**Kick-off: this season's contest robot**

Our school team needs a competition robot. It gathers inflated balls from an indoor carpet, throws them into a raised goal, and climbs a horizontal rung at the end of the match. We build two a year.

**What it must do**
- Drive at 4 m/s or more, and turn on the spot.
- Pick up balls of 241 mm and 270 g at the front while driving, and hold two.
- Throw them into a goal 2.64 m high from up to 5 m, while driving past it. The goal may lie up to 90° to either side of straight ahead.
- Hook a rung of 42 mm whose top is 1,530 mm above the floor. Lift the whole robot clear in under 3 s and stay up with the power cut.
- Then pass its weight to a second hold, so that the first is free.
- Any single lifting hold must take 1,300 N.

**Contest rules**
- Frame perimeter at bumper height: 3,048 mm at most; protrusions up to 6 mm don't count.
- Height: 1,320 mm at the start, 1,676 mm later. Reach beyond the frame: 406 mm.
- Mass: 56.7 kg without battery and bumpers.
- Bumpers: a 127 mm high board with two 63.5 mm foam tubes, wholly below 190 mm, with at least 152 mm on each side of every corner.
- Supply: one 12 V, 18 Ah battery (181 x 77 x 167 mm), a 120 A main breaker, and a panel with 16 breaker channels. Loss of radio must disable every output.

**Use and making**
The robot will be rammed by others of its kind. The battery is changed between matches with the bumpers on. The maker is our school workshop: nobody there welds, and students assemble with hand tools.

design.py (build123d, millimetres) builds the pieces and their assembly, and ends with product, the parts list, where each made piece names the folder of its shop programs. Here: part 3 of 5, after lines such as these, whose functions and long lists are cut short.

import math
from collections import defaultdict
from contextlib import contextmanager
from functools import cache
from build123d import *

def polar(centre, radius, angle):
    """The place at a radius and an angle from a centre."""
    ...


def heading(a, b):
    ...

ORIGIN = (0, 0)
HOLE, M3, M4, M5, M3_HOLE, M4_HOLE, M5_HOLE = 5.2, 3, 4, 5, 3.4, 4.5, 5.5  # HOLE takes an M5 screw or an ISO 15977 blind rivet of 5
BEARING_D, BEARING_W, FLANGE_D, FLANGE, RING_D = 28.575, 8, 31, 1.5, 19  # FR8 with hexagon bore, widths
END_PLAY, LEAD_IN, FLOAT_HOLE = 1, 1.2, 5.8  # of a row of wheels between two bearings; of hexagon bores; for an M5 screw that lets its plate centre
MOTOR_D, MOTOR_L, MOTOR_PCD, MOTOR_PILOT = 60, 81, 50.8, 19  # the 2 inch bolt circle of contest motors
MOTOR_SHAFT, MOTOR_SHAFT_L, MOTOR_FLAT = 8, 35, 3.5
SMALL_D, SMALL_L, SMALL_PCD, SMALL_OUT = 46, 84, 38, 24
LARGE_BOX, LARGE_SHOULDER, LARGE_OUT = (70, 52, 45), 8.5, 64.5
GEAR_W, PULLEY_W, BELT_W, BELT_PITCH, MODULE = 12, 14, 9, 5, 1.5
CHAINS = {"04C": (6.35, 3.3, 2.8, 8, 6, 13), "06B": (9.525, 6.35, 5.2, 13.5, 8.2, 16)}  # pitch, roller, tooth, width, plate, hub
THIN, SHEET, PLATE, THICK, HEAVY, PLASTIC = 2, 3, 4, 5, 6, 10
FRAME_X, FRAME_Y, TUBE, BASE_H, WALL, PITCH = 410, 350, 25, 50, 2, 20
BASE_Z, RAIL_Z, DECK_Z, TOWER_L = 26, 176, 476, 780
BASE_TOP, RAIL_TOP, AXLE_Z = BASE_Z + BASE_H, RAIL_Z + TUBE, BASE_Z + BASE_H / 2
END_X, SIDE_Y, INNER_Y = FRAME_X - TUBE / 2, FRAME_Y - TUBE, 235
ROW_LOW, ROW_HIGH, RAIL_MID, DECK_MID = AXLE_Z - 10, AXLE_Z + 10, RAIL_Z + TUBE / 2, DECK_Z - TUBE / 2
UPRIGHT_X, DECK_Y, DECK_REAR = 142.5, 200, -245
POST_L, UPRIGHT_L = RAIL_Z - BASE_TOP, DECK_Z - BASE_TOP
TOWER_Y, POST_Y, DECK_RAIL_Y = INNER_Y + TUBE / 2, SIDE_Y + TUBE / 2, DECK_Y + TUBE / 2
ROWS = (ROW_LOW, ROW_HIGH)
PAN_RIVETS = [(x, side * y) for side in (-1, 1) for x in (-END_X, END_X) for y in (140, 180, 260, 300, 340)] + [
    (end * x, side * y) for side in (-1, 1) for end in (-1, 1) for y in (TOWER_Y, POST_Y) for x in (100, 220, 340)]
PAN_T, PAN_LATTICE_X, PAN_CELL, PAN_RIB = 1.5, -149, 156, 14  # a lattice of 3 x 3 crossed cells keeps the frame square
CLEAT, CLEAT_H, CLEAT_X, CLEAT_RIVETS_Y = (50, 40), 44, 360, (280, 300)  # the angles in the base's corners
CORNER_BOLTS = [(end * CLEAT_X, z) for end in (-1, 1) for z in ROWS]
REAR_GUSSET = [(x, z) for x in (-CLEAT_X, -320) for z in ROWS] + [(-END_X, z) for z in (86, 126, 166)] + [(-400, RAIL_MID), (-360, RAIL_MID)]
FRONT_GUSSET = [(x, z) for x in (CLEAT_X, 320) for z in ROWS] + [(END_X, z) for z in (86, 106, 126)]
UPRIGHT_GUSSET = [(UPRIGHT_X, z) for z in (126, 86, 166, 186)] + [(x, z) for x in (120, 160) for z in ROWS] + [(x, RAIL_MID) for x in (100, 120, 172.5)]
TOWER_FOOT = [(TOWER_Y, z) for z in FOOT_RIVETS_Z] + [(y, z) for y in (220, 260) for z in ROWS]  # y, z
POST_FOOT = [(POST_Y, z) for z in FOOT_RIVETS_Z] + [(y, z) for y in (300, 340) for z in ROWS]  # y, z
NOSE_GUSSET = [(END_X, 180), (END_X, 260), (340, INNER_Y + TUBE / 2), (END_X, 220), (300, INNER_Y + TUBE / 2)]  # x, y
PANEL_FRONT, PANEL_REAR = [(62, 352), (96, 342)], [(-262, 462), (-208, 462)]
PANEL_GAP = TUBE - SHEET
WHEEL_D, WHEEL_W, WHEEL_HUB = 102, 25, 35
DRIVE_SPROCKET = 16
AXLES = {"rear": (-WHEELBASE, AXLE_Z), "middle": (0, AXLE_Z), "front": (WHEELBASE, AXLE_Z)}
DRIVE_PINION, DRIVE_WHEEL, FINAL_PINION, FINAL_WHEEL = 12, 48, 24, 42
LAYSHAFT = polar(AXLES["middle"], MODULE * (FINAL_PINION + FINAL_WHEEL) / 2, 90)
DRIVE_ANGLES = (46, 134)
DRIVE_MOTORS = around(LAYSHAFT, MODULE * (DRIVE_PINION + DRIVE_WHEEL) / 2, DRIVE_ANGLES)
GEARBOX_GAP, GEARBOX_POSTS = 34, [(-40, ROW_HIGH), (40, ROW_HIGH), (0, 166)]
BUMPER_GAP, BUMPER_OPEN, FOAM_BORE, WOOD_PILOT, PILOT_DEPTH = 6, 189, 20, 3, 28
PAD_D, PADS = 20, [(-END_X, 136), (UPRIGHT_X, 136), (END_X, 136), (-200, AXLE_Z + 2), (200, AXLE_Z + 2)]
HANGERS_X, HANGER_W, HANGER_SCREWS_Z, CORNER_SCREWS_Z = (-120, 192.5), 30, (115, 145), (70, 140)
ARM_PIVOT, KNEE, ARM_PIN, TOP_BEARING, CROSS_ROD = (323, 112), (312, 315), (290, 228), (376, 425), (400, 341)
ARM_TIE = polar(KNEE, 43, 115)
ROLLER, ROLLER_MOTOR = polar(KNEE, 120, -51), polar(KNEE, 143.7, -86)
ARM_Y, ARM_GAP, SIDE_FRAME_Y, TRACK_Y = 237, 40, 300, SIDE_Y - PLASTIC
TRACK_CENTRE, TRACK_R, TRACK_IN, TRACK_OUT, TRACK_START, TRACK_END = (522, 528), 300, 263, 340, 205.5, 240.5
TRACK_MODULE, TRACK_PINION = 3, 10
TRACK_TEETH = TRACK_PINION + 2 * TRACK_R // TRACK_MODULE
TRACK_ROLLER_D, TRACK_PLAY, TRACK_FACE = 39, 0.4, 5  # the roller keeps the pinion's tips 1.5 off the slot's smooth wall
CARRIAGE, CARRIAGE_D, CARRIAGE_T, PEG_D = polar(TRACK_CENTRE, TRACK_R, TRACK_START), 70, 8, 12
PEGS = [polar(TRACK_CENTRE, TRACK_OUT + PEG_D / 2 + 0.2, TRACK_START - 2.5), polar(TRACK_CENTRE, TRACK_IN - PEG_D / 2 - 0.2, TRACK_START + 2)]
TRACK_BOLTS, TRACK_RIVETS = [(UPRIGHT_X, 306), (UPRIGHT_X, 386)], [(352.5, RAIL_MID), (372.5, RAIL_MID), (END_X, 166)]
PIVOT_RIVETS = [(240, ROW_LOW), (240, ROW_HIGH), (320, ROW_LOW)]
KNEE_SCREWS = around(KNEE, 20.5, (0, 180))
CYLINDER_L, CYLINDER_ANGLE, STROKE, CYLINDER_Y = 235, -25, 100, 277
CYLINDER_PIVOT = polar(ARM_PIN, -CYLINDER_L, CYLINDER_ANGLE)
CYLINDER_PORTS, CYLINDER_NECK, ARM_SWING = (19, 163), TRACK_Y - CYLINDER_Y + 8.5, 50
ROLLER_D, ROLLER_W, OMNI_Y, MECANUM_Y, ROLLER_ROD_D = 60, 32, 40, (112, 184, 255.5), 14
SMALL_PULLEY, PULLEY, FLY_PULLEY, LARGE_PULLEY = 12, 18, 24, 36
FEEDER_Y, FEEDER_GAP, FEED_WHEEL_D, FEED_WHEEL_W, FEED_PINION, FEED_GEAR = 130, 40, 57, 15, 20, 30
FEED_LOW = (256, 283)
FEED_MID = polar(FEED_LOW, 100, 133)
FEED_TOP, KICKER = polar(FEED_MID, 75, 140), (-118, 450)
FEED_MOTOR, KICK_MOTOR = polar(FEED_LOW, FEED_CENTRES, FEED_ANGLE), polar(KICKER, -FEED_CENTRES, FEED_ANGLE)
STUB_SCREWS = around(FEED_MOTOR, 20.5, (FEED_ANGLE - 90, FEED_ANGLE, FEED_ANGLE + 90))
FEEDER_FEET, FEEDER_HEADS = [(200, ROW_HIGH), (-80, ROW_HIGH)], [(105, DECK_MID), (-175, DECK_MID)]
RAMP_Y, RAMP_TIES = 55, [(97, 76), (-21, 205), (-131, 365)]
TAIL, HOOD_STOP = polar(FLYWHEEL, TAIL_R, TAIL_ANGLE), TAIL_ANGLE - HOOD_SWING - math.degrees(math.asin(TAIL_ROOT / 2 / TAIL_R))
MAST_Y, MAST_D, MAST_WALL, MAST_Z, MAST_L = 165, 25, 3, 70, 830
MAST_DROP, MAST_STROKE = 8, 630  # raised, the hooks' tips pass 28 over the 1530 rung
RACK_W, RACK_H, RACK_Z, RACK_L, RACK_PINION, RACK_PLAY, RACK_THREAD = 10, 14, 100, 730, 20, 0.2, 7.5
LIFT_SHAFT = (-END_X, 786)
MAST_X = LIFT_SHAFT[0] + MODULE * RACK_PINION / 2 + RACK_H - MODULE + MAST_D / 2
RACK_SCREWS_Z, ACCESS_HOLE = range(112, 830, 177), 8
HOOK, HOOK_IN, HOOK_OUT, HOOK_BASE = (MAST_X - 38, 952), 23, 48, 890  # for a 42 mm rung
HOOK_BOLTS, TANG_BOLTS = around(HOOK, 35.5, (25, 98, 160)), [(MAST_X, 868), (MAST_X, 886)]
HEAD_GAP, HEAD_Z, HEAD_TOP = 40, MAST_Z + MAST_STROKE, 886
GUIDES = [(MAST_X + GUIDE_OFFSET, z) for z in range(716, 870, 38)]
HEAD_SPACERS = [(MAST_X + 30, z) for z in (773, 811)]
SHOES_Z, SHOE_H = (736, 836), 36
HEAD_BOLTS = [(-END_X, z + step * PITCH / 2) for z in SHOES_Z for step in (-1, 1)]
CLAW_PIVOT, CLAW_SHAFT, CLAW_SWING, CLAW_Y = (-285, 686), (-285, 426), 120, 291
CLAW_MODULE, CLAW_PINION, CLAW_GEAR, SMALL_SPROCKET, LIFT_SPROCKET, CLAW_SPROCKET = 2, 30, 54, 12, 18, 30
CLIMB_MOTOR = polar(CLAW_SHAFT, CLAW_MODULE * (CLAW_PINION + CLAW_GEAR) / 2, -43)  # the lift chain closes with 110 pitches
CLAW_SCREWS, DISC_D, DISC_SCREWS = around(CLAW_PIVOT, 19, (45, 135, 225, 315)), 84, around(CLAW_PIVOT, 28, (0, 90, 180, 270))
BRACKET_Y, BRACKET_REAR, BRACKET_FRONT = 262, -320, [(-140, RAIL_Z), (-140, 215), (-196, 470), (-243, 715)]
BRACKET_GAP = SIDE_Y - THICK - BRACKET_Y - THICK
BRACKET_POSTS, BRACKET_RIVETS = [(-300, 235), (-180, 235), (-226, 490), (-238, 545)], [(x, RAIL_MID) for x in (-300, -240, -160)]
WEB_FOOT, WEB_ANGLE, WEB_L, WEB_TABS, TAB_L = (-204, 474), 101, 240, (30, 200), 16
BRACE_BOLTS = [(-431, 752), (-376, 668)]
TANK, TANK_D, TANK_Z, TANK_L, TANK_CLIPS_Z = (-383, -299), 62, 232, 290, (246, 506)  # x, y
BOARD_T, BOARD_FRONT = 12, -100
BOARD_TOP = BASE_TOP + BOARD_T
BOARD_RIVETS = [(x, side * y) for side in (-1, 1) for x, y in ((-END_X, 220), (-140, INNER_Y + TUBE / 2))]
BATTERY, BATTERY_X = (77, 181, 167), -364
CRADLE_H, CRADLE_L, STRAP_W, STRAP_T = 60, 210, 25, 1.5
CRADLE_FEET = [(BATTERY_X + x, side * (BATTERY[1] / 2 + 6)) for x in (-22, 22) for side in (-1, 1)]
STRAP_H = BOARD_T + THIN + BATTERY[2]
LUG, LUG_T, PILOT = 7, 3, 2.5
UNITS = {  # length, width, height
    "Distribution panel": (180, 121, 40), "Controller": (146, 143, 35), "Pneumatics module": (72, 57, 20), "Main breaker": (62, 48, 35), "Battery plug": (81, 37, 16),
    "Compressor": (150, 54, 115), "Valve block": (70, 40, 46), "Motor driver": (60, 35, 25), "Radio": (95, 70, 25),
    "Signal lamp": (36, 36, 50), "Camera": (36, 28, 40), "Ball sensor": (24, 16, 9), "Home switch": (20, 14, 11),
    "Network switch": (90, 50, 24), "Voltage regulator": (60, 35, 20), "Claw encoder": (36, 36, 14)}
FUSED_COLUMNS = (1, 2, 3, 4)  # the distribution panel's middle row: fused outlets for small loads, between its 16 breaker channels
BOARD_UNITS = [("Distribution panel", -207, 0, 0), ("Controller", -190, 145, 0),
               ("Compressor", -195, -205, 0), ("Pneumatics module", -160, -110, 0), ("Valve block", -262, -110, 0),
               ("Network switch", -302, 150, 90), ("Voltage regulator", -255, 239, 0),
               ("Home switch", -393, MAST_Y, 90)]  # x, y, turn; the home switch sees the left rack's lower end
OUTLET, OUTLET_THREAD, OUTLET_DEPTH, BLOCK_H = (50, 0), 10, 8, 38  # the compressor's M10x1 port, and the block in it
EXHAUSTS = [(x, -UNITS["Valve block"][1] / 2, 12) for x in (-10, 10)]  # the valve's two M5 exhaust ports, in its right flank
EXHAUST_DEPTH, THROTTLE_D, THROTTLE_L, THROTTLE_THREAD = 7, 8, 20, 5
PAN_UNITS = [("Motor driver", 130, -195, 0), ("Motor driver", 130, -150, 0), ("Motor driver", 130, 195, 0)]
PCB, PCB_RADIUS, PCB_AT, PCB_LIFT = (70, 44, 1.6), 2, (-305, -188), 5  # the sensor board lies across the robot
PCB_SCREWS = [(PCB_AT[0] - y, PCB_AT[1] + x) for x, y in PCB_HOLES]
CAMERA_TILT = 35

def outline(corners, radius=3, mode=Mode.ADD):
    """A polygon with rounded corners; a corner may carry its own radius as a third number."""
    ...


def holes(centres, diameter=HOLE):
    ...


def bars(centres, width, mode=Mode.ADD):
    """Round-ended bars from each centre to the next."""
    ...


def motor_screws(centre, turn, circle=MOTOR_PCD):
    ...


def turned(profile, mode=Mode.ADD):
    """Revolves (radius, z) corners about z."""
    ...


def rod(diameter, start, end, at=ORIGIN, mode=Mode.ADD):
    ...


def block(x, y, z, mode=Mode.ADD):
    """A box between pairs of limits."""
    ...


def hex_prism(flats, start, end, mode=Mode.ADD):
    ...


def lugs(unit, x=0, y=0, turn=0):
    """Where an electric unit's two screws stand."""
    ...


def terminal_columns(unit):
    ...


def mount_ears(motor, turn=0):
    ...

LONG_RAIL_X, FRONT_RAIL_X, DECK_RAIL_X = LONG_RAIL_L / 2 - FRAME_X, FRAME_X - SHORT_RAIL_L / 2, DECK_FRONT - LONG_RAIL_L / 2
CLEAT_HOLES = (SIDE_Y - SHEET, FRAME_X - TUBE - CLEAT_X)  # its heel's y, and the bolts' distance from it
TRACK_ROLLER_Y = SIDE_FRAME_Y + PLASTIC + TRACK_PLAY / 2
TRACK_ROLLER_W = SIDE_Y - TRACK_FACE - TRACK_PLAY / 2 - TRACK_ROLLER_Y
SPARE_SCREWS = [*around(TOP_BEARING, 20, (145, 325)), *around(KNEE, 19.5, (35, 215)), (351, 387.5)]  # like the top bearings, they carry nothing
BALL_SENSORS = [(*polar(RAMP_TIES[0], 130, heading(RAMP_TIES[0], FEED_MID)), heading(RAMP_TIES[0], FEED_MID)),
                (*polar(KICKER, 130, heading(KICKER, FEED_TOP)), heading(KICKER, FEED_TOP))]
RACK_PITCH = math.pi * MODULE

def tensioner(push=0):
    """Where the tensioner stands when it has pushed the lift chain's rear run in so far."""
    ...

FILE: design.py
@cache
def make_bumper_stop():
    with BuildPart() as stop:
        turned([(0, 0), (PAD_D / 2, 0), (PAD_D / 2 - 1, BUMPER_GAP), (0, BUMPER_GAP)])
    return stop.part


@cache
def make_air_tank():
    r = TANK_D / 2
    with BuildPart() as tank:
        with BuildSketch(Plane.XZ):
            outline([(0, -12), (6, -12), (6, 0), (r, 0, 10), (r, TANK_L - 2, 12), (14, TANK_L), (14, TANK_L + 16), (6, TANK_L + 16), (6, TANK_L + 22), (0, TANK_L + 22)], 0)
        revolve(axis=Axis.Z)
    return tank.part


@cache
def make_safety_block():
    """Screws into the compressor's outlet: the hose leaves its top, the pressure switch lies toward -x, the relief valve toward +x, the gauge toward -y."""
    with BuildPart() as body:
        rod(OUTLET_THREAD, -OUTLET_DEPTH, 0)
        hex_prism(19, 0, BLOCK_H - 10)
        rod(12, 0, BLOCK_H)
        for diameter, length, x in ((18, 32, -22), (12, 26, 20)):
            with Locations((x, 0, BLOCK_H / 2 - 3)):
                Cylinder(diameter / 2, length, rotation=(0, 90, 0))
        for diameter, length, y in ((10, 12, -13), (40, 16, -26)):
            with Locations((0, y, BLOCK_H / 2 - 3)):
                Cylinder(diameter / 2, length, rotation=(90, 0, 0))
    return body.part


@cache
def make_exhaust_throttle():
    """A needle valve in a sintered silencer, with a lock nut under its knob. It brakes the air that leaves the cylinders, and so the intake's stroke."""
    with BuildPart() as throttle:
        rod(M5, -THROTTLE_THREAD, 0)
        hex_prism(THROTTLE_D, 0, 4)
        rod(THROTTLE_D, 4, 12)
        hex_prism(7, 12, 14)
        rod(M4, 14, THROTTLE_L)
        rod(THROTTLE_D, THROTTLE_L - 3, THROTTLE_L)
    return throttle.part


@cache
def make_battery():
    depth, width, high = BATTERY
    with BuildPart() as battery:
        with BuildSketch():
            RectangleRounded(depth, width, 4)
        extrude(amount=high)
        for side in (-1, 1):
            block((16, depth / 2), (side * 62, side * width / 2), (high - 14, high), Mode.SUBTRACT)
            block((22, 34), (side * 74, side * 78), (high - 14, high - 1))
    return battery.part


@cache
def make_battery_strap():
    with BuildPart() as strap:
        with BuildSketch():
            RectangleRounded(BATTERY[1] + 2 * STRAP_T, STRAP_H + 2 * STRAP_T, STRAP_T)
            Rectangle(BATTERY[1], STRAP_H, mode=Mode.SUBTRACT)
        extrude(amount=STRAP_W / 2, both=True)
    return strap.part

@cache
def make_unit(name):
    """An electric or pneumatic unit, with its rows of terminals, sockets or ports."""
    length, width, high = UNITS[name]
    with BuildPart() as unit:
        with BuildSketch():
            bars(lugs(name), LUG + 2)
            holes(lugs(name), 3.8)
        extrude(amount=LUG_T)
        if name == "Compressor":
            block((-length / 2, length / 2), (-width / 2, width / 2), (0, 8))
            with Locations((-20, 0, 33)):
                Cylinder(width / 2, length - 40, rotation=(0, 90, 0))
            block((25, length / 2), (-width / 2, width / 2), (0, 65))
            for z in range(65, high - 10, 8):
                rod(36, z, z + 5, OUTLET)
                rod(48, z + 5, z + 8, OUTLET)
            rod(18, 65, high, OUTLET)
            rod(OUTLET_THREAD, high - OUTLET_DEPTH - 2, high, OUTLET, Mode.SUBTRACT)
        elif name == "Claw encoder":
            rod(width, 0, high)
            rod(FLANGE_D, 0, high / 2, mode=Mode.SUBTRACT)
        elif name == "Camera":
            block((-length / 2, length / 2), (-width / 2, width / 2), (0, high))
            with Locations((0, 2 - width / 2, high - 9)):
                Cylinder(7, 16, rotation=(90 - CAMERA_TILT, 0, 0))
        elif name == "Battery plug":
            block((-length / 2, length / 2), (-width / 2, width / 2), (0, high))
            block((-0.3, 0.3), (-width / 2, width / 2), (high - 1, high), Mode.SUBTRACT)
        elif name == "Signal lamp":
            turned([(0, 0), (width / 2, 0), (width / 2, 20), (15, 20), (15, high - 5), (10, high), (0, high)])
        else:
            with BuildSketch():
                RectangleRounded(length, width, 3)
            extrude(amount=high - 4)
            for x in terminal_columns(name):
                for y in (5 - width / 2, width / 2 - 5) if width > 35 else (0,):
                    block((x - 7, x + 7), (y - 5, y + 5), (high - 4, high))
            if name == "Distribution panel":
                with Locations(*[(terminal_columns(name)[k], 0, high - 2) for k in FUSED_COLUMNS]):
                    Box(10, 10, 4)
            elif name == "Valve block":
                with Locations(*EXHAUSTS):
                    Cylinder(M5 / 2, 2 * EXHAUST_DEPTH, rotation=(90, 0, 0), mode=Mode.SUBTRACT)
    return unit.part


# ---------------------------------------------------------------- placing copies, in the order of assembly

UP, DOWN, FORE, AFT = (0, 0, 1), (0, 0, -1), (1, 0, 0), (-1, 0, 0)
SIDES = {-1: "right", 1: "left"}
places, bodies, named = defaultdict(list), defaultdict(list, frame=[]), {}
joins, joints, couples, loops, drives = [], [], [], [], []
step_lists, body_names = [[]], ["frame"]


def out(side):
    return (0, side, 0)


def spot(at, y):
    return (at[0], y, at[1])


def slant(angle):
    return spot(polar(ORIGIN, 1, angle), 0)


def facing(origin, z_way, x_way=None):
    return Location(Plane(origin=origin, z_dir=z_way, x_dir=x_way or (UP if abs(z_way[0]) > 0.9 else FORE)))


def across(at, y, side, turn=0):
    """The piece's z points to the given side, its x to the angle turn."""
    return facing(spot(at, y), out(side), slant(turn))


def flat(datum, y, thickness, side, turn=0):
    """A plate drawn in the side view, lying from y to y + thickness on the given side."""
    return across(datum, -y if side < 0 else y + thickness, -1, turn)


def step(names, way, travel):
    if isinstance(way, str):
        step_lists[-1].append({"put": names, "in_place": way})
    elif isinstance(way, list):
        step_lists[-1].append({"put": names, "path": way})
    else:
        step_lists[-1].append({"put": names, "from": way, "travel": travel})


def put(piece, place, way, travel=60, body=None, join=None):
    """Adds a copy. It comes from the way given; with no way it comes with the copy before it."""
    places[piece].append(place)
    copy = f"{piece}-{len(places[piece])}"
    bodies[body or body_names[-1]].append(copy)
    if way:
        step([copy], way, travel)
    else:
        step_lists[-1][-1]["put"].append(copy)
    if join:
        joins.append([copy, *join])
    return copy


@contextmanager
def bench(name, way, travel=200):
    """What is put inside is built aside, and then comes as one."""
    step_lists.append([])
    yield
    steps = step_lists.pop()
    step_lists[-1].append({"group": name, "steps": steps})
    step(["@" + name], way, travel)


@contextmanager
def moving(body):
    body_names.append(body)
    yield
    body_names.pop()


def screws(points, way, length, diameter=M5, path=None, kind="Screw"):
    """Screws in tapped metal and in plain nuts are set with medium thread locker."""
    for k, point in enumerate(points):
        put(f"{kind} M{diameter}x{length}", facing(point, way), None if k else path or way, length + 5)


def tapping_screws(points, way, diameter=3.5, length=13):
    for k, point in enumerate(points):
        put(f"Tapping screw {diameter}x{length}", facing(point, way), None if k else way, length + 5)


def nuts(points, way, path=None, kind="Nut"):
    for k, point in enumerate(points):
        put(kind, facing(point, way), None if k else path or way, 15)


def bolts(points, way, grip, length, diameter=M5, nut="Nut"):
    screws(points, way, length, diameter)
    nuts([tuple(p - grip * w for p, w in zip(point, way)) for point in points], tuple(-w for w in way), kind=nut)


def rivets(points, way, grip):
    for k, point in enumerate(points):
        put(f"Rivet {grip}", facing(point, way), None if k else way, grip + 10)


def spots(centres, y):
    return [spot(at, y) for at in centres]


def standoffs(centres, y, length, side, way, piece="Standoff", travel=60):
    for k, at in enumerate(centres):
        put(f"{piece} {length:g}", across(at, side * y, side), None if k else way, travel)


def crush_sleeves(centres, y, side):
    """In a frame tube whose inner face lies at y; each goes in from outboard, flush, and takes its screw's clamping force."""
    for k, at in enumerate(centres):
        put("Crush sleeve", across(at, side * (y + WALL), side), None if k else out(side), TUBE + 5)


def comb(rib, datum, thickness, middles, ties, half, roller=None):
    """Ribs at these y between two cheeks, with their tie tubes; the hood's have a roller in each gap too."""
    faces = [-half, *[y + way * thickness / 2 for y in middles for way in (-1, 1)], half]
    for start, end in zip(faces[::2], faces[1::2]):
        standoffs(ties, start, end - start, 1, out(1), "Tie tube", 3 * half)
        if roller:
            put(roller, across(TAIL, (start + end) / 2, 1), out(1), 3 * half)
        if end < half:
            put(rib, flat(datum, end, thickness, 1), out(1), 3 * half)


def bearing(plate, at, y, flange, body, turn=0):
    """Pressed into a plate's face at y, from the side that its flange is on."""
    put("Bearing outer", across(at, y, flange), out(flange), 12, join=(plate, "press"))
    put("Bearing inner", across(at, y, flange, turn), None, body=body)


def stack(body, at, y, side, items, way, turn=0, travel=80):
    """Wheels (piece, width) and spacers (length) side by side on a shaft, from y toward the given side."""
    wheels = []
    for item in items:
        piece, width = item if isinstance(item, tuple) else (f"Spacer {item:g}", item)
        copy = put(piece, across(at, y, side, turn), way, travel, body)
        if piece == "Roller hub":
            put("Omni rollers" if abs(y) < 2 * OMNI_Y else f"Angled rollers {SIDES[1 if y > 0 else -1]}", across(at, y, side, turn), None, body=body)
        if isinstance(item, tuple):
            wheels.append(copy)
        y += side * width
    return wheels


def end_screw(body, at, y, side, travel=15, piece="End screw"):
    put(piece, across(at, y, side), out(side), travel, body)


def shaft(body, at, start, end, turn=0):
    """A hexagon shaft, pushed in from its end's side. Wheels, spacers and the far plate then slide on, and a screw in each end keeps it."""
    side = 1 if end > start else -1
    put(f"Hex shaft {abs(end - start):g}", across(at, start, side, turn), out(side), abs(end - start) + 5, body)


def hinge(name, on, at, y, span=None):
    joints.append({"name": name, "type": "hinge", "on": on, "moves": name, "at": spot(at, y), "axis": out(1)} | ({"range": span} if span else {}))


def meshed(at, teeth, turn, other_at, other_teeth):
    """The angle at which a second gear stands to mesh with the first."""
    way = heading(at, other_at)
    return way + 180 + 180 / other_teeth + (way - turn) * teeth / other_teeth


def gear(teeth, module=MODULE):
    return (f"Gear m{module:g} {teeth}T", GEAR_W)


def pulley(teeth, on_motor=False):
    return (f"{'Motor pulley' if on_motor else 'Pulley'} {teeth}T", PULLEY_W)


def sprocket(size, teeth):
    return (f"Sprocket {size} {teeth}T", CHAINS[size][5])


def geared(follows, drive, wheel, driver, ratio):
    couples.append({"follows": follows, "drive": drive, "ratio": ratio, "between": [wheel, driver]})


def belted(piece, first, second, y, follows, drive, wheel, driver):
    copy = put(piece, across(first, y, 1, heading(first, second)), "wound")
    couples.append({"follows": follows, "drive": drive, "between": [wheel, driver], "belt": copy})


def motor(body, on, at, y, side, thickness, length, screws_at, turn=0):
    """A large motor on a plate's face at y, its shaft toward the given side."""
    case = put("Motor", across(at, y, side, screws_at), out(-side), MOTOR_SHAFT_L + 5)
    rotor = put("Motor shaft", across(at, y, side, turn), None, body=body)
    screws(spots(motor_screws(at, screws_at), y + side * thickness), out(side), length)
    hinge(body, on, at, y)
    return [case, rotor]


def gear_motor(kind, body, on, at, y, side, thickness, length, screws_at, turn=0):
    large = kind in ("Lift", "Claw")
    case = put(f"{kind} gear motor", across(at, y, side, screws_at), out(-side), (LARGE_OUT if large else SMALL_OUT) + 5)
    output = put(f"{kind} motor output", across(at, y, side, turn), None, body=body)
    screws(spots(motor_screws(at, screws_at, MOTOR_PCD if large else SMALL_PCD), y + side * thickness), out(side), length, M5 if large else M4)
    hinge(body, on, at, y)
    return [case, output]


def drive(joint, by, rated, peak, speed, **more):
    drives.append({"joint": joint, "by": by, "rated": rated, "peak": peak, "speed": speed} | more)


def units(rows, plane, sheet=None):
    """Bolted through a sheet of that thickness, or else screwed into plywood or acetal."""
    for name, x, y, turn in rows:
        way, points = tuple(plane.z_dir), [tuple(plane.from_local_coords((*at, LUG_T))) for at in lugs(name, x, y, turn)]
        put(name, Location(plane) * Pos(x, y) * Rot(0, 0, turn), way)
        if sheet:
            bolts(points, way, LUG_T + sheet, {PAN_T: 10, THICK: 16}.get(sheet, 12), M3, "Small nut")
        else:
            tapping_screws(points, way)


def upright_tube(piece, x, y, length):
    return put(piece, facing((x, y, BASE_TOP + length / 2), AFT if y > 0 else FORE, UP), UP)


def cross_gusset(piece, datum, x, side, way, travel=60):
    """A gusset drawn in y and z, lying from x to x + SHEET."""
    put(piece, facing((x + SHEET * (side < 0), side * datum[0], datum[1]), (side, 0, 0), out(side)), way, travel)


def end_gusset(piece, centres, side, end):
    """Riveted to the frame's rear (-1) or front (1) face."""
    cross_gusset(piece, centres[0], end * FRAME_X - SHEET * (end < 0), side, (end, 0, 0))
    rivets([(end * (FRAME_X + SHEET), side * y, z) for y, z in centres], (end, 0, 0), SHEET + WALL)


def axle(side, which):
    return f"wheel {SIDES[side]} {which}"


LAY_TURN = meshed(AXLES["middle"], FINAL_WHEEL, 0, LAYSHAFT, FINAL_PINION)
CHAIN_GAP, FINAL_GAP = CHAINS["04C"][5], 26
AXLE_IN, AXLE_OUT = INNER_Y + TUBE + FLANGE - BEARING_W, SIDE_Y - FLANGE + BEARING_W


def build_gearbox(side):
    lay, middle, inward = f"layshaft {SIDES[side]}", axle(side, "middle"), out(-side)
    outer_y = INNER_Y - HEAVY
    inner_y = outer_y - GEARBOX_GAP - HEAVY
    plate = put("Gearbox plate", flat(LAYSHAFT, outer_y, HEAVY, side), inward)
    standoffs(GEARBOX_POSTS, inner_y + HEAVY, GEARBOX_GAP, side, inward)
    screws(spots(GEARBOX_POSTS[:2], side * (INNER_Y + TUBE)), out(side), 40)
    screws(spots(GEARBOX_POSTS[2:], side * INNER_Y), out(side), 16)
    bearing(plate, LAYSHAFT, side * outer_y, -side, lay, LAY_TURN)
    (final,) = stack(middle, AXLES["middle"], side * AXLE_IN, -side, [FINAL_GAP, gear(FINAL_WHEEL)], inward)
    end_screw(middle, AXLES["middle"], side * (AXLE_IN - FINAL_GAP - GEAR_W), -side)
    shaft(lay, LAYSHAFT, side * (INNER_Y + 0.5), side * (inner_y - 0.5), LAY_TURN)
    end_screw(lay, LAYSHAFT, side * (INNER_Y + 0.5), side)
    pinion, wheel = stack(lay, LAYSHAFT, side * (outer_y - FLANGE), -side, [gear(FINAL_PINION), 6.5, gear(DRIVE_WHEEL)], inward, LAY_TURN)
    hinge(lay, "frame", LAYSHAFT, side * outer_y)
    geared(lay, middle, pinion, final, -FINAL_WHEEL / FINAL_PINION)
    with bench(f"drive motors {SIDES[side]}", inward):
        plate = put("Gearbox motor plate", flat(LAYSHAFT, inner_y, HEAVY, side), UP)
        bearing(plate, LAYSHAFT, side * (inner_y + HEAVY), side, lay, LAY_TURN)
        for k, (at, angle) in enumerate(zip(DRIVE_MOTORS, DRIVE_ANGLES)):
            rotor, turn = f"drive rotor {SIDES[side]} {k + 1}", meshed(LAYSHAFT, DRIVE_WHEEL, LAY_TURN, at, DRIVE_PINION)
            by = motor(rotor, "frame", at, side * inner_y, side, HEAVY, 12, angle + 90, turn)
            (small,) = stack(rotor, at, side * (inner_y + HEAVY + FLANGE), side, [gear(DRIVE_PINION)], out(side), turn)
            joins.append([small, by[1], "glue"])
            geared(rotor, lay, small, wheel, -DRIVE_WHEEL / DRIVE_PINION)
    screws(spots(GEARBOX_POSTS, side * inner_y), inward, 16)
    end_screw(lay, LAYSHAFT, side * (inner_y - 0.5), -side)
    drive(middle, by, 10, 30, 5400)  # both motors of the side, at 40 A each; one is named


def build_drive_side(side):
    """The inner rail with gearbox and tower, the three axles, and the side frame that closes over them."""
    hand, inward, outward = SIDES[side], out(-side), out(side)
    rail = put("Drive rail", Pos(0, side * TOWER_Y, AXLE_Z) * Rot(0, 0, 90 - 90 * side), UP)
    crush_sleeves(GEARBOX_POSTS[:2] + FEEDER_FEET, INNER_Y, side)
    for which, at in AXLES.items():
        bearing(rail, at, side * (INNER_Y + TUBE), side, axle(side, which))
        shaft(axle(side, which), at, side * (AXLE_IN - (FINAL_GAP + GEAR_W) * (which == "middle")), side * AXLE_OUT)
        if which != "middle":
            end_screw(axle(side, which), at, side * AXLE_IN, -side, 45)
    build_gearbox(side)
    put("Pivot bracket", flat(ARM_PIVOT, INNER_Y - PLASTIC, PLASTIC, side), inward)
    rivets(spots(PIVOT_RIVETS, side * (INNER_Y - PLASTIC)), inward, PLASTIC + WALL)
    standoffs(FEEDER_FEET, FEEDER_Y + PLASTIC, INNER_Y - FEEDER_Y - PLASTIC, side, inward)
    screws(spots(FEEDER_FEET, side * (INNER_Y + TUBE)), outward, 35)
    put("Rear gusset", flat(REAR_GUSSET[0], INNER_Y - SHEET, SHEET, side), inward)
    named["tower", side] = upright_tube("Tower post", -END_X, side * TOWER_Y, TOWER_L)
    rivets(spots(REAR_GUSSET[:-2], side * (INNER_Y - SHEET)), inward, SHEET + WALL)
    crush_sleeves(HEAD_BOLTS + [(-END_X, z) for z in TANK_CLIPS_Z if side < 0], INNER_Y, side)
    start, chain_wheel, tyre = AXLE_IN + BEARING_W + END_PLAY / 2, sprocket("04C", DRIVE_SPROCKET), ("Drive wheel", WHEEL_HUB)
    rows = {"rear": [chain_wheel, CHAIN_GAP, tyre], "middle": [chain_wheel, chain_wheel, tyre], "front": [CHAIN_GAP, chain_wheel, ("Omni wheel", WHEEL_HUB)]}
    for which, at in AXLES.items():
        body = axle(side, which)
        named[body] = stack(body, at, side * start, side, rows[which], outward)
        hinge(body, "frame", at, side * (start + 2 * CHAIN_GAP + WHEEL_HUB / 2))
    for k, which in enumerate(("rear", "front")):
        belted("Drive chain", AXLES["middle"], AXLES[which], side * (start + (k + 0.5) * CHAIN_GAP), axle(side, which), axle(side, "middle"),
               named[axle(side, which)][0], named[axle(side, "middle")][k])
    with bench(f"side frame {hand}", outward):
        named["rail", side] = rail = put("Drive rail", Pos(0, side * POST_Y, AXLE_Z) * Rot(0, 0, 90 - 90 * side), UP)
        crush_sleeves(CORNER_BOLTS, SIDE_Y, side)
        for which, at in AXLES.items():
            bearing(rail, at, side * SIDE_Y, -side, axle(side, which))
        named["upright", side] = upright_tube("Upright", UPRIGHT_X, side * POST_Y, UPRIGHT_L)
        crush_sleeves(TRACK_BOLTS, SIDE_Y, side)
        for piece, datum in (("Rear gusset", REAR_GUSSET[0]), ("Front gusset", ARM_PIVOT), ("Upright gusset", UPRIGHT_GUSSET[0])):
            put(piece, flat(datum, SIDE_Y - SHEET, SHEET, side), inward)
        for end in (-1, 1):
            named["post", side, end] = upright_tube("Short tube", end * END_X, side * POST_Y, POST_L)
        put("Long rail", Pos(LONG_RAIL_X, side * POST_Y, RAIL_MID), UP)
        put("Front rail", Pos(FRONT_RAIL_X, side * POST_Y, RAIL_MID), UP)
        rivets(spots([at for at in REAR_GUSSET + FRONT_GUSSET + UPRIGHT_GUSSET if at not in CORNER_BOLTS], side * (SIDE_Y - SHEET)), inward, SHEET + WALL)
        for k, x in enumerate(HANGERS_X):
            put("Rivet stud", Pos(x, side * POST_Y, RAIL_TOP), None if k else UP, 20)
    for which, at in AXLES.items():
        end_screw(axle(side, which), at, side * AXLE_OUT, side, 45)


def build_chassis():
    put("Belly pan", Pos(0, 0, BASE_Z - PAN_T), UP)
    for end in (-1, 1):
        face, inward = end * (FRAME_X - TUBE), (-end, 0, 0)
        with bench(f"cross tube {'front' if end > 0 else 'rear'}", UP):
            named["cross tube", end] = put("Cross tube", Pos(end * END_X, 0, AXLE_Z) * Rot(0, 0, 90), UP)
            for side in SIDES:
                put("Corner cleat", facing((face, side * CLEAT_HOLES[0], AXLE_Z), (0, 0, -side * end), out(-side)), inward)
                rivets([(face - end * SHEET, side * y, z) for y in CLEAT_RIVETS_Y for z in ROWS], inward, SHEET + WALL)
    for side, hand in SIDES.items():
        with bench(f"drive side {hand}", UP):
            build_drive_side(side)
        bolts(spots(CORNER_BOLTS, side * FRAME_Y), out(side), TUBE + 2 * SHEET, 40)
    rivets([(*at, BASE_Z - PAN_T) for at in PAN_RIVETS], DOWN, PAN_T + WALL)
    for side in SIDES:
        put("Nose gusset", facing((END_X, side * NOSE_GUSSET[0][1], BASE_TOP + SHEET * (side < 0)), (0, 0, side)), FORE, 120)
        rivets([(x, side * y, BASE_TOP + SHEET) for x, y in NOSE_GUSSET], UP, SHEET + WALL)
        end_gusset("Tower foot", TOWER_FOOT, side, -1)
        for end in (-1, 1):
            end_gusset("Post foot", POST_FOOT, side, end)


def build_electrics():
    with bench("electronics", UP, 800):
        put("Electronics board", Pos(BOARD_FRONT, 0, BASE_TOP), UP)
        units(BOARD_UNITS, Plane.XY.offset(BOARD_TOP))
        put("Safety block", places["Compressor"][0] * Pos(*OUTLET, UNITS["Compressor"][2]), UP, 20)
        for at in EXHAUSTS:
            put("Exhaust throttle", places["Valve block"][0] * facing(at, out(-1)), out(-1), 10)
        for k, at in enumerate(PCB_SCREWS):
            put("Board spacer", Pos(*at, BOARD_TOP), None if k else UP)
        put("Sensor board", Pos(*PCB_AT, BOARD_TOP + PCB_LIFT) * Rot(0, 0, 90), UP)
        tapping_screws([(*at, BOARD_TOP + PCB_LIFT + PCB[2]) for at in PCB_SCREWS], UP, 2.9, 16)
        put("Battery cradle", facing((BATTERY_X, 0, BOARD_TOP), DOWN, out(1)), UP)
        tapping_screws([(*at, BOARD_TOP + THIN) for at in CRADLE_FEET], UP)
    rivets([(*at, BOARD_TOP) for at in BOARD_RIVETS], UP, BOARD_T + WALL)
    units(PAN_UNITS, Plane.XY.offset(BASE_Z), PAN_T)


def build_tracks():
    for side, hand in SIDES.items():
        barrel, piston = f"cylinder {hand}", f"piston {hand}"
        with bench(f"track {hand}", out(-side), 40):
            named["track", side] = put(f"Track {hand}", across(CARRIAGE, side * SIDE_Y, -side), UP)
            standoffs(PANEL_FRONT, SIDE_Y, PANEL_GAP, side, out(side))
            screws(spots(PANEL_FRONT, side * TRACK_Y), out(-side), 20)
        bolts(spots(TRACK_BOLTS, side * FRAME_Y), out(side), TUBE + PLASTIC, 45)
        rivets(spots(TRACK_RIVETS, side * TRACK_Y), out(-side), PLASTIC + WALL)
        start, inward = FEEDER_Y + PLASTIC, out(-side)
        place = across(CYLINDER_PIVOT, side * CYLINDER_Y, -1, CYLINDER_ANGLE)
        with bench(barrel, inward, 100):
            put("Cylinder pin", across(CYLINDER_PIVOT, side * start, side), UP)
            named[barrel] = [put("Cylinder barrel", place, out(side), 60, barrel), put("Cylinder rod", place, None, body=piston)]
            put("Sleeve 29.5", across(CYLINDER_PIVOT, side * TRACK_Y, -side), out(side))
        screws([spot(CYLINDER_PIVOT, side * SIDE_Y)], out(side), 20)
        hinge(barrel, "frame", CYLINDER_PIVOT, side * CYLINDER_Y)
        joints.append({"name": piston, "type": "slide", "on": barrel, "moves": piston, "at": spot(CYLINDER_PIVOT, side * CYLINDER_Y),
                       "axis": slant(CYLINDER_ANGLE), "range": [0, STROKE]})
        loops.append({"between": [piston, f"arm {hand}"], "at": spot(ARM_PIN, side * CYLINDER_Y), "axis": out(1)})


def build_feeder():
    face, back, mount_y = FEEDER_Y - FLANGE, FEEDER_Y - FLANGE + BEARING_W, FEEDER_Y + PLASTIC + FEEDER_GAP
    shafts = {"feeder": FEED_LOW, "feeder middle": FEED_MID, "feeder top": FEED_TOP, "kicker": KICKER}
    green, kick, wheel = ("Feed wheel", FEED_WHEEL_W), ("Kicker wheel", FEED_WHEEL_W), pulley(PULLEY)
    rod_end, belt_y, gear_y, across_all = FEEDER_Y + PLASTIC + 10, back + 7 + PULLEY_W / 2, mount_y + PLASTIC - SMALL_OUT, 3 * FEEDER_Y
    rows = {"feeder": [45.5, green, 15, green, 75, green, 15, green, 45.5], "feeder middle": [75.5, green, 75, green, 75.5],
            "feeder top": [60.5, green, 105, green, 60.5], "kicker": [98, kick, 30, kick, 98]}
    ends = {"feeder": (-gear_y - GEAR_W, belt_y + PULLEY_W / 2), "feeder middle": (-back, belt_y + 1.5 * PULLEY_W),
            "feeder top": (-back, belt_y + 1.5 * PULLEY_W), "kicker": (-gear_y - GEAR_W, back)}

    def cheek(side):
        with bench(f"feeder cheek {SIDES[side]}", out(side)):
            plate = put("Feeder plate", flat(FEED_LOW, FEEDER_Y, PLASTIC, side), UP)
            for body, at in (shafts | ({"stub shaft": FEED_MOTOR} if side > 0 else {})).items():
                bearing(plate, at, side * FEEDER_Y, -side, body)
            ears = mount_ears(FEED_MOTOR) + (mount_ears(KICK_MOTOR, 180) if side < 0 else [])
            standoffs(ears, FEEDER_Y + PLASTIC, FEEDER_GAP, side, out(side), "White standoff")
            standoffs(FEEDER_HEADS, FEEDER_Y + PLASTIC, DECK_Y - FEEDER_Y - PLASTIC, side, out(side))
            screws(spots(ears + FEEDER_HEADS, side * FEEDER_Y), out(-side), 20)
            if side > 0:
                units([("Ball sensor", *sensor) for sensor in BALL_SENSORS], Plane.XZ.offset(-FEEDER_Y))
                screws(spots(STUB_SCREWS, FEEDER_Y), out(-1), 10)

    with bench("feeder", UP, 500):
        cheek(-1)
        for body, at in shafts.items():
            shaft(body, at, *ends[body])
            if ends[body][0] < -back:
                (named[body],) = stack(body, at, -back, -1, [gear_y - back, gear(FEED_GEAR)], out(-1))
            end_screw(body, at, ends[body][0], -1)
            stack(body, at, END_PLAY / 2 - face, 1, rows[body], out(1), travel=across_all)
            hinge(body, "frame", at, 0)
        for k, at in enumerate(RAMP_TIES):
            put(f"Tie rod {2 * rod_end}", across(at, rod_end, 1), None if k else out(1), across_all)
        nuts(spots(RAMP_TIES, -FEEDER_Y - PLASTIC), out(-1))
        comb("Ramp rib", RAMP_TIES[0], PLASTIC, [side * (RAMP_Y + PLASTIC / 2) for side in SIDES], RAMP_TIES, FEEDER_Y)
        cheek(1)
        nuts(spots(RAMP_TIES, FEEDER_Y + PLASTIC), out(1))
        (low,) = stack("feeder", FEED_LOW, back, 1, [7, wheel], out(1))
        first, second = stack("feeder middle", FEED_MID, back, 1, [7, wheel, wheel], out(1))
        (top,) = stack("feeder top", FEED_TOP, back, 1, [7 + PULLEY_W, wheel], out(1))
        belted("Feeder belt", FEED_LOW, FEED_MID, belt_y, "feeder middle", "feeder", first, low)
        belted("Top belt", FEED_MID, FEED_TOP, belt_y + PULLEY_W, "feeder top", "feeder middle", top, second)
        for body, at in shafts.items():
            end_screw(body, at, ends[body][1], 1)
        for body, motor_at, turn in (("feeder", FEED_MOTOR, 0), ("kicker", KICK_MOTOR, 180)):
            rotor, phase = f"{body} pinion", meshed(shafts[body], FEED_GEAR, 0, motor_at, FEED_PINION)
            with bench(f"{body} drive", out(-1)):
                put("Feeder mount", flat(motor_at, mount_y, PLASTIC, -1, turn), UP)
                by = gear_motor("Feeder", rotor, "frame", motor_at, -mount_y - PLASTIC, 1, PLASTIC, 16, 0, phase)
                (small,) = stack(rotor, motor_at, -gear_y - GEAR_W, 1, [gear(FEED_PINION)], out(1), phase)
                end_screw(rotor, motor_at, -gear_y, 1)
            screws(spots(mount_ears(motor_at, turn), -mount_y - PLASTIC), out(-1), 20)
            geared(rotor, body, small, named[body], -FEED_GEAR / FEED_PINION)
            drive(body, by, 2, 5, 4800)
        # On the left, the motor's place holds a stub shaft that drives nothing.
        stub_end = mount_y + PLASTIC + FLANGE
        shaft("stub shaft", FEED_MOTOR, face, stub_end)
        end_screw("stub shaft", FEED_MOTOR, face, -1)
        stack("stub shaft", FEED_MOTOR, back, 1, [stub_end - BEARING_W - back], out(1))
        with bench("stub mount", out(1)):
            bearing(put("Feeder mount", flat(FEED_MOTOR, mount_y, PLASTIC, 1), UP), FEED_MOTOR, mount_y + PLASTIC, 1, "stub shaft")
        screws(spots(mount_ears(FEED_MOTOR), mount_y + PLASTIC), out(1), 20)
        end_screw("stub shaft", FEED_MOTOR, stub_end, 1)
        hinge("stub shaft", "frame", FEED_MOTOR, mount_y)
    for side in SIDES:
        screws(spots(FEEDER_FEET, side * FEEDER_Y), out(-side), 20, path=[(0, -side * 45, 0), (0, 0, 80), (520, 0, 0)])
        screws([spot(CYLINDER_PIVOT, side * FEEDER_Y)], out(-side), 20)


ROLLER_END = SIDE_FRAME_Y - FLANGE + BEARING_W


def build_arm(side):
    """Two plates with the knee shaft; the right arm carries the roller's motor and belts."""
    hand, outward = SIDES[side], out(side)
    arm, knee, face = f"arm {hand}", "knee shaft" if side < 0 else "roller frame", ARM_Y + PLASTIC
    with moving(arm):
        inner = put("Arm plate", flat(ARM_PIVOT, ARM_Y, PLASTIC, side), UP)
        bearing(inner, KNEE, side * face, side, knee)
        standoffs([ARM_TIE], face, ARM_GAP, side, outward, "White standoff")
        screws([spot(ARM_TIE, side * ARM_Y)], out(-side), 20)
        screws(spots(KNEE_SCREWS, side * ARM_Y), out(-side), 10)
        shaft(knee, KNEE, side * (face + FLANGE - BEARING_W), side * ROLLER_END)
        end_screw(knee, KNEE, side * (face + FLANGE - BEARING_W), -side)
        if side < 0:
            named["roller motor"] = by = motor("roller rotor", arm, ROLLER_MOTOR, -ARM_Y, -1, PLASTIC, 16, 0)
            (small,) = stack("roller rotor", ROLLER_MOTOR, -face - FLANGE, -1, [pulley(SMALL_PULLEY, True)], outward)
            joins.append([small, by[1], "glue"])
            large, named["knee pulley"] = stack(knee, KNEE, -face - FLANGE, -1, [pulley(LARGE_PULLEY), 9, pulley(PULLEY)], outward)
            belted("Arm belt", ROLLER_MOTOR, KNEE, -face - FLANGE - PULLEY_W / 2, "roller rotor", knee, small, large)
        else:
            stack(knee, KNEE, face + FLANGE, 1, [ARM_GAP - 2 * FLANGE], outward)
        with bench(f"outer arm plate {hand}", outward):
            outer = put("Arm plate", flat(ARM_PIVOT, face + ARM_GAP, PLASTIC, side), UP)
            bearing(outer, KNEE, side * (face + ARM_GAP), -side, knee)
        screws([spot(ARM_TIE, side * (face + ARM_GAP + PLASTIC))], outward, 20)
    stack(knee, KNEE, side * (face + ARM_GAP - FLANGE + BEARING_W), side, [5], outward)


def build_roller():
    face = SIDE_FRAME_Y - FLANGE
    middles, row = [side * y for side in SIDES for y in sorted((OMNI_Y, *MECANUM_Y), reverse=side < 0)], [13, pulley(PULLEY)]
    for here, onward in zip(middles, middles[1:] + [face + (ROLLER_W - END_PLAY) / 2]):
        row += [("Roller hub", ROLLER_W), onward - here - ROLLER_W]
    shaft("roller", ROLLER, -ROLLER_END, ROLLER_END)
    end_screw("roller", ROLLER, -ROLLER_END, -1)
    wheel = stack("roller", ROLLER, -face, 1, row, out(1), travel=2 * ROLLER_END)[0]
    belted("Roller belt", KNEE, ROLLER, row[0] + PULLEY_W / 2 - face, "knee shaft", "roller", named["knee pulley"], wheel)

def build_intake():
    pivot_l, arm_back = SIDE_Y - SHEET - INNER_Y, ARM_Y + 2 * PLASTIC + ARM_GAP
    for side, hand in SIDES.items():
        put("Track roller", across(CARRIAGE, side * TRACK_ROLLER_Y, side), out(-side), 20, f"track roller {hand}")
    with bench("intake", [[0, 0, 30], [250, 0, 0]]):
        for side, hand in SIDES.items():
            knee = "knee shaft" if side < 0 else "roller frame"
            with bench(f"intake side {hand}", out(side)):
                build_arm(side)
                with moving("roller frame"), bench(f"roller cheek {hand}", out(side)):
                    frame = put("Side frame", flat(KNEE, SIDE_FRAME_Y, PLASTIC, side), UP)
                    for at, body in ((KNEE, knee), (ROLLER, "roller"), (TOP_BEARING, "roller frame")):
                        bearing(frame, at, side * SIDE_FRAME_Y, -side, body)
                    screws(spots(SPARE_SCREWS, side * (SIDE_FRAME_Y + PLASTIC)), out(side), 10, kind="Black screw")
                end_screw(knee, KNEE, side * ROLLER_END, side)
                put(f"Pin {pivot_l}", across(ARM_PIVOT, side * INNER_Y, side), out(side), pivot_l)
                put("Sleeve 1.5", across(ARM_PIVOT, side * INNER_Y, side), out(-side))
                put("Sleeve 24.5", across(ARM_PIVOT, side * (SIDE_Y - SHEET), -side), out(side))
            with moving("roller frame"):
                if side < 0:
                    put("Cross rod", across(CROSS_ROD, -SIDE_FRAME_Y, 1), out(1))
                    build_roller()
                screws([spot(CROSS_ROD, side * (SIDE_FRAME_Y + PLASTIC))], out(side), 20, kind="Black screw")
        end_screw("roller", ROLLER, ROLLER_END, 1)
    for side, hand in SIDES.items():
        arm, carriage, pinion, outward = f"arm {hand}", f"carriage {hand}", f"track pinion {hand}", out(side)
        screws([spot(ARM_PIVOT, side * SIDE_Y)], outward, 12)
        screws([spot(ARM_PIVOT, side * (INNER_Y - PLASTIC))], out(-side), 20)
        with moving(arm):
            put("Sleeve 23.5", across(ARM_PIN, side * (ARM_Y + PLASTIC), side), slant(200))
            put("Sleeve 3.5", across(ARM_PIN, side * (arm_back - PLASTIC), -side), slant(200))
            put(f"Pin {arm_back - ARM_Y}", across(ARM_PIN, side * ARM_Y, side), outward, 65)
        end_screw(arm, ARM_PIN, side * arm_back, side)
        end_screw(arm, ARM_PIN, side * ARM_Y, -side)
        named[pinion] = put("Track pinion", flat(CARRIAGE, SIDE_Y - TRACK_FACE, TRACK_FACE, side, TRACK_START), outward, body=pinion)
        with moving(carriage), bench(carriage, outward, 40):
            put("Carriage", flat(CARRIAGE, SIDE_Y + 1, CARRIAGE_T, side), UP)
            put("Pin 26.5", across(CARRIAGE, side * (SIDE_Y + 1), -side), out(-side))
            for at in PEGS:
                put("Peg", across(at, side * TRACK_Y, side), out(-side))
            screws(spots([CARRIAGE, *PEGS], side * (SIDE_Y + 1 + CARRIAGE_T)), outward, 16)
        end_screw(carriage, CARRIAGE, side * (SIDE_FRAME_Y - 0.5), -side)
        hinge(arm, "frame", ARM_PIVOT, side * (ARM_Y + PLASTIC / 2), [0, ARM_SWING] if side > 0 else None)
        hinge(carriage, "frame", TRACK_CENTRE, side * SIDE_Y)
        hinge(pinion, carriage, CARRIAGE, side * (SIDE_Y - TRACK_FACE / 2))
        hinge(f"track roller {hand}", carriage, CARRIAGE, side * (TRACK_ROLLER_Y + TRACK_ROLLER_W / 2))
        loops.append({"between": [carriage, "roller frame"], "at": spot(CARRIAGE, side * (SIDE_FRAME_Y + PLASTIC / 2)), "axis": out(1)})
        geared(pinion, carriage, named[pinion], named["track", side], -TRACK_TEETH / TRACK_PINION)
    hinge("roller frame", "arm left", KNEE, ARM_Y + PLASTIC)
    hinge("knee shaft", "arm right", KNEE, -ARM_Y - PLASTIC)
    hinge("roller", "roller frame", ROLLER, 0)
    loops.append({"between": ["knee shaft", "roller frame"], "at": spot(KNEE, -SIDE_FRAME_Y), "axis": out(1)})
    drive("arm left", named["cylinder left"], 19, 23, 100)  # both cylinders at their shortest lever; one is named
    drive("roller", named["roller motor"], 1.8, 6, 12700)


RACK_TURN = math.degrees((LIFT_SHAFT[1] - RACK_Z) % RACK_PITCH / (MODULE * RACK_PINION / 2)) * -1


def build_bracket(side):
    """Two plates round a claw, its chain and a gear motor: the right one turns the claws, the left one lifts the masts."""
    face, outer_y, hand, outward = BRACKET_Y + THICK, SIDE_Y - THICK, SIDES[side], out(side)
    wheel_y, small, claw = BRACKET_Y + LARGE_SHOULDER, sprocket("06B", SMALL_SPROCKET), f"claw {hand}"
    chain_y, pivot_in, pivot_out = CLAW_Y + HEAVY + small[1] / 2, face + FLANGE - BEARING_W, SIDE_Y + THICK + FLANGE
    kind, rotor, turn = ("Claw", "claw pinion", meshed(CLAW_SHAFT, CLAW_GEAR, 0, CLIMB_MOTOR, CLAW_PINION)) if side < 0 else ("Lift", "lift sprocket", 0)
    with bench(f"inner bracket plate {hand}", outward):
        inner = put("Bracket inner", flat(CLAW_PIVOT, BRACKET_Y, THICK, side), UP)
        for at, body, phase in ((CLAW_SHAFT, "claw shaft", 0), (CLAW_PIVOT, claw, 0), (LIFT_SHAFT, "lift shaft", RACK_TURN)):
            bearing(inner, at, side * face, side, body, phase)
        named[rotor] = gear_motor(kind, rotor, "frame", CLIMB_MOTOR, side * BRACKET_Y, side, THICK, 12, 90, turn)
        standoffs(BRACKET_POSTS, face, BRACKET_GAP, side, outward, "White standoff")
        screws(spots(BRACKET_POSTS, side * BRACKET_Y), out(-side), 16)
        shaft(claw, CLAW_PIVOT, side * pivot_in, side * pivot_out)
        end_screw(claw, CLAW_PIVOT, side * pivot_in, -side, piece="Magnet screw" if side < 0 else "End screw")
        if side < 0:
            units([("Claw encoder", CLAW_PIVOT[0], -CLAW_PIVOT[1], 0)], Plane((0, -BRACKET_Y, 0), FORE, out(1)), THICK)
        else:
            put("Tensioner", across(tensioner(), face, 1), outward)
            screws([spot(tensioner(), BRACKET_Y)], out(-1), 20)
    if side < 0:
        shaft("claw shaft", CLAW_SHAFT, -SIDE_Y - FLANGE, SIDE_Y + FLANGE)
        (pinion,) = stack(rotor, CLIMB_MOTOR, -wheel_y, side, [gear(CLAW_PINION, CLAW_MODULE), 36], outward, turn)
        large, low = stack("claw shaft", CLAW_SHAFT, -face - FLANGE, side, [2, gear(CLAW_GEAR, CLAW_MODULE), 14.5, small, 5.5], outward)
        geared(rotor, "claw shaft", pinion, large, -CLAW_GEAR / CLAW_PINION)
    else:
        (named["lift driver"],) = stack(rotor, CLIMB_MOTOR, wheel_y, side, [small, 32], outward)
        (low,) = stack("claw shaft", CLAW_SHAFT, face + FLANGE, side, [28.5, small, 5.5], outward)
    stack(claw, CLAW_PIVOT, side * (face + FLANGE), side, [22.5], outward)
    with moving(claw), bench(claw, outward):
        put("Claw", flat(CLAW_PIVOT, CLAW_Y, HEAVY, side), UP)
        (high,) = stack(claw, CLAW_PIVOT, side * (chain_y + small[1] / 2), -side, [sprocket("06B", CLAW_SPROCKET)], outward)
        screws(spots(CLAW_SCREWS, side * CLAW_Y), out(-side), 16)
    stack(claw, CLAW_PIVOT, side * (chain_y + small[1] / 2), side, [10.5], outward)
    put("Bracket web", facing(spot(polar(WEB_FOOT, PLATE / 2, WEB_ANGLE + 90), side * (face + BRACKET_GAP / 2)), slant(WEB_ANGLE - 90), slant(WEB_ANGLE)), [(0, side * HEAVY, 0), (100, 0, 0)])
    belted("Claw chain", CLAW_SHAFT, CLAW_PIVOT, side * chain_y, *(("claw shaft", claw, low, high) if side < 0 else (claw, "claw shaft", high, low)))
    with bench(f"outer bracket plate {hand}", outward):
        outer = put("Bracket outer", flat(CLAW_PIVOT, outer_y, THICK, side), UP)
        bearing(outer, CLAW_SHAFT, side * SIDE_Y, side, "claw shaft")
        bearing(outer, CLIMB_MOTOR, side * SIDE_Y, side, rotor, turn)
        disc = put("Bearing disc", flat(CLAW_PIVOT, SIDE_Y, THICK, side), outward)
        screws(spots(DISC_SCREWS, side * (SIDE_Y + THICK)), outward, 10)
        bearing(disc, CLAW_PIVOT, side * (SIDE_Y + THICK), side, claw)
        standoffs(PANEL_REAR, SIDE_Y, PANEL_GAP, side, outward)
        screws(spots(PANEL_REAR, side * outer_y), out(-side), 12)
    screws(spots(BRACKET_POSTS, side * SIDE_Y), outward, 16)
    for body, at, y in ((rotor, CLIMB_MOTOR, SIDE_Y + FLANGE), ("claw shaft", CLAW_SHAFT, SIDE_Y + FLANGE), (claw, CLAW_PIVOT, pivot_out)):
        end_screw(body, at, side * y, side)
    hinge(claw, "frame", CLAW_PIVOT, side * CLAW_Y, [0, CLAW_SWING] if side < 0 else None)


def build_brackets():
    with bench("side brackets", UP, 700):
        for side in SIDES:
            build_bracket(side)
    for side in SIDES:
        rivets(spots(BRACKET_RIVETS, side * (SIDE_Y - THICK)), out(-side), THICK + WALL)
    hinge("claw shaft", "frame", CLAW_SHAFT, 0)
    drive("claw right", named["claw pinion"], 136, 200, 80, brake=True)  # 450:1; the driver's current limit sets the peak


def build_mast(side):
    y, body = side * MAST_Y, f"mast {SIDES[side]}"
    with moving(body), bench(body, FORE):
        put("Mast", Pos(MAST_X, y, MAST_Z), UP)
        named["foot", side] = put("Mast foot", Pos(MAST_X, y, MAST_Z), DOWN)
        named["rack", side] = put("Rack", facing((MAST_X - MAST_D / 2, y, RACK_Z), AFT, UP), AFT)
        screws([(MAST_X + MAST_D / 2, y, z) for z in RACK_SCREWS_Z], FORE, 30, M4)
        named["hook", side] = put("Hook core", across(HOOK, y + THICK / 2, -1), UP)
        for turn in (0, 180):
            put("Tang filler", Pos(MAST_X, y, MAST_Z + MAST_L) * Rot(0, 0, turn), UP, 130)
        bolts(spots(TANG_BOLTS, y - MAST_D / 2), out(-1), MAST_D, 30, nut="Plain nut")
        for way in SIDES:
            named["cheek", side] = put("Hook cheek", across(HOOK, y + way * THICK / 2 + PLASTIC * (way > 0), -1), out(way))
        bolts(spots(HOOK_BOLTS, y - THICK / 2 - PLASTIC), out(-1), THICK + 2 * PLASTIC, 35)
    joints.append({"name": body, "type": "slide", "on": "frame", "moves": body, "at": (MAST_X, y, LIFT_SHAFT[1]), "axis": UP, "range": [-MAST_DROP, MAST_STROKE]})


def build_masts():
    # In each head the bearings' flanges lie inside the plates, where the pinion and its spacers keep them
    inner, outer, gap = MAST_Y - HEAD_GAP / 2, MAST_Y + HEAD_GAP / 2, (HEAD_GAP - GEAR_W - END_PLAY) / 2 - FLANGE
    for side, hand in SIDES.items():
        outward = out(side)
        with bench(f"guide head {hand}", UP, 800):
            named["head", side] = plate = put("Head plate", flat(LIFT_SHAFT, inner - SHEET, SHEET, side), UP)
            bearing(plate, LIFT_SHAFT, side * inner, side, "lift shaft", RACK_TURN)
            put("Guide shoe", Pos(MAST_X, side * MAST_Y, SHOES_Z[0]), outward)
            named["shoe", side] = put("Top shoe", Pos(MAST_X, side * MAST_Y, SHOES_Z[1]), outward)
            build_mast(side)
            for k, at in enumerate(GUIDES):
                put("Guide roller", across(at, side * MAST_Y, 1), None if k else FORE)
            standoffs(HEAD_SPACERS, inner, HEAD_GAP, side, outward, "White standoff")
            standoffs(GUIDES, inner, HEAD_GAP, side, outward, "Pin")
            screws(spots(HEAD_SPACERS + GUIDES, side * (inner - SHEET)), out(-side), 16)
            (named["pinion", side],) = stack("lift shaft", LIFT_SHAFT, side * (MAST_Y - GEAR_W / 2 - gap), side, [gap, gear(RACK_PINION), gap], outward, RACK_TURN)
            with bench(f"head cheek {hand}", outward, 60):
                plate = put("Head plate", flat(LIFT_SHAFT, outer, SHEET, side), UP)
                bearing(plate, LIFT_SHAFT, side * outer, -side, "lift shaft", RACK_TURN)
            screws(spots(HEAD_SPACERS + GUIDES, side * (outer + SHEET)), outward, 16)
            standoffs(HEAD_BOLTS, outer + SHEET, INNER_Y - outer - SHEET, side, outward)
            screws(spots(HEAD_BOLTS, side * (inner - SHEET)), out(-side), 55)
        standoffs(HEAD_BOLTS[1:3], INNER_Y + TUBE, BRACKET_Y - INNER_Y - TUBE, side, FORE, "Tie tube")
        screws(spots(HEAD_BOLTS[1:3], side * (BRACKET_Y + THICK)), outward, 45)
        screws(spots(HEAD_BOLTS[::3], side * (INNER_Y + TUBE)), outward, 35)
    put("Ear brace", flat(BRACE_BOLTS[0], BRACKET_Y + THICK, BOARD_T, -1), out(-1))
    bolts(spots(BRACE_BOLTS, -BRACKET_Y - THICK - BOARD_T), out(-1), BOARD_T + THICK, 25)
    end, large = BRACKET_Y + THICK + FLANGE, sprocket("06B", LIFT_SPROCKET)
    shaft("lift shaft", LIFT_SHAFT, -end, end + 2 + large[1], RACK_TURN)
    end_screw("lift shaft", LIFT_SHAFT, -end, -1)
    (top,) = stack("lift shaft", LIFT_SHAFT, end, 1, [2, large], out(1), RACK_TURN)
    end_screw("lift shaft", LIFT_SHAFT, end + 2 + large[1], 1)
    hinge("lift shaft", "frame", LIFT_SHAFT, 0)
    travel = math.radians(MODULE * RACK_PINION / 2)
    for side, hand in SIDES.items():
        geared(f"mast {hand}", "lift shaft", named["rack", side], named["pinion", side], -travel)
    joints[-1]["range"] = [-math.floor(MAST_STROKE / travel), math.floor(MAST_DROP / travel)]
    belted("Lift chain", CLIMB_MOTOR, LIFT_SHAFT, end + 2 + large[1] / 2, "lift sprocket", "lift shaft", named["lift driver"], top)
    drive("lift shaft", named["lift sprocket"], 18, 36, 1200, brake=True)  # 30:1; the driver's current limit sets the peak
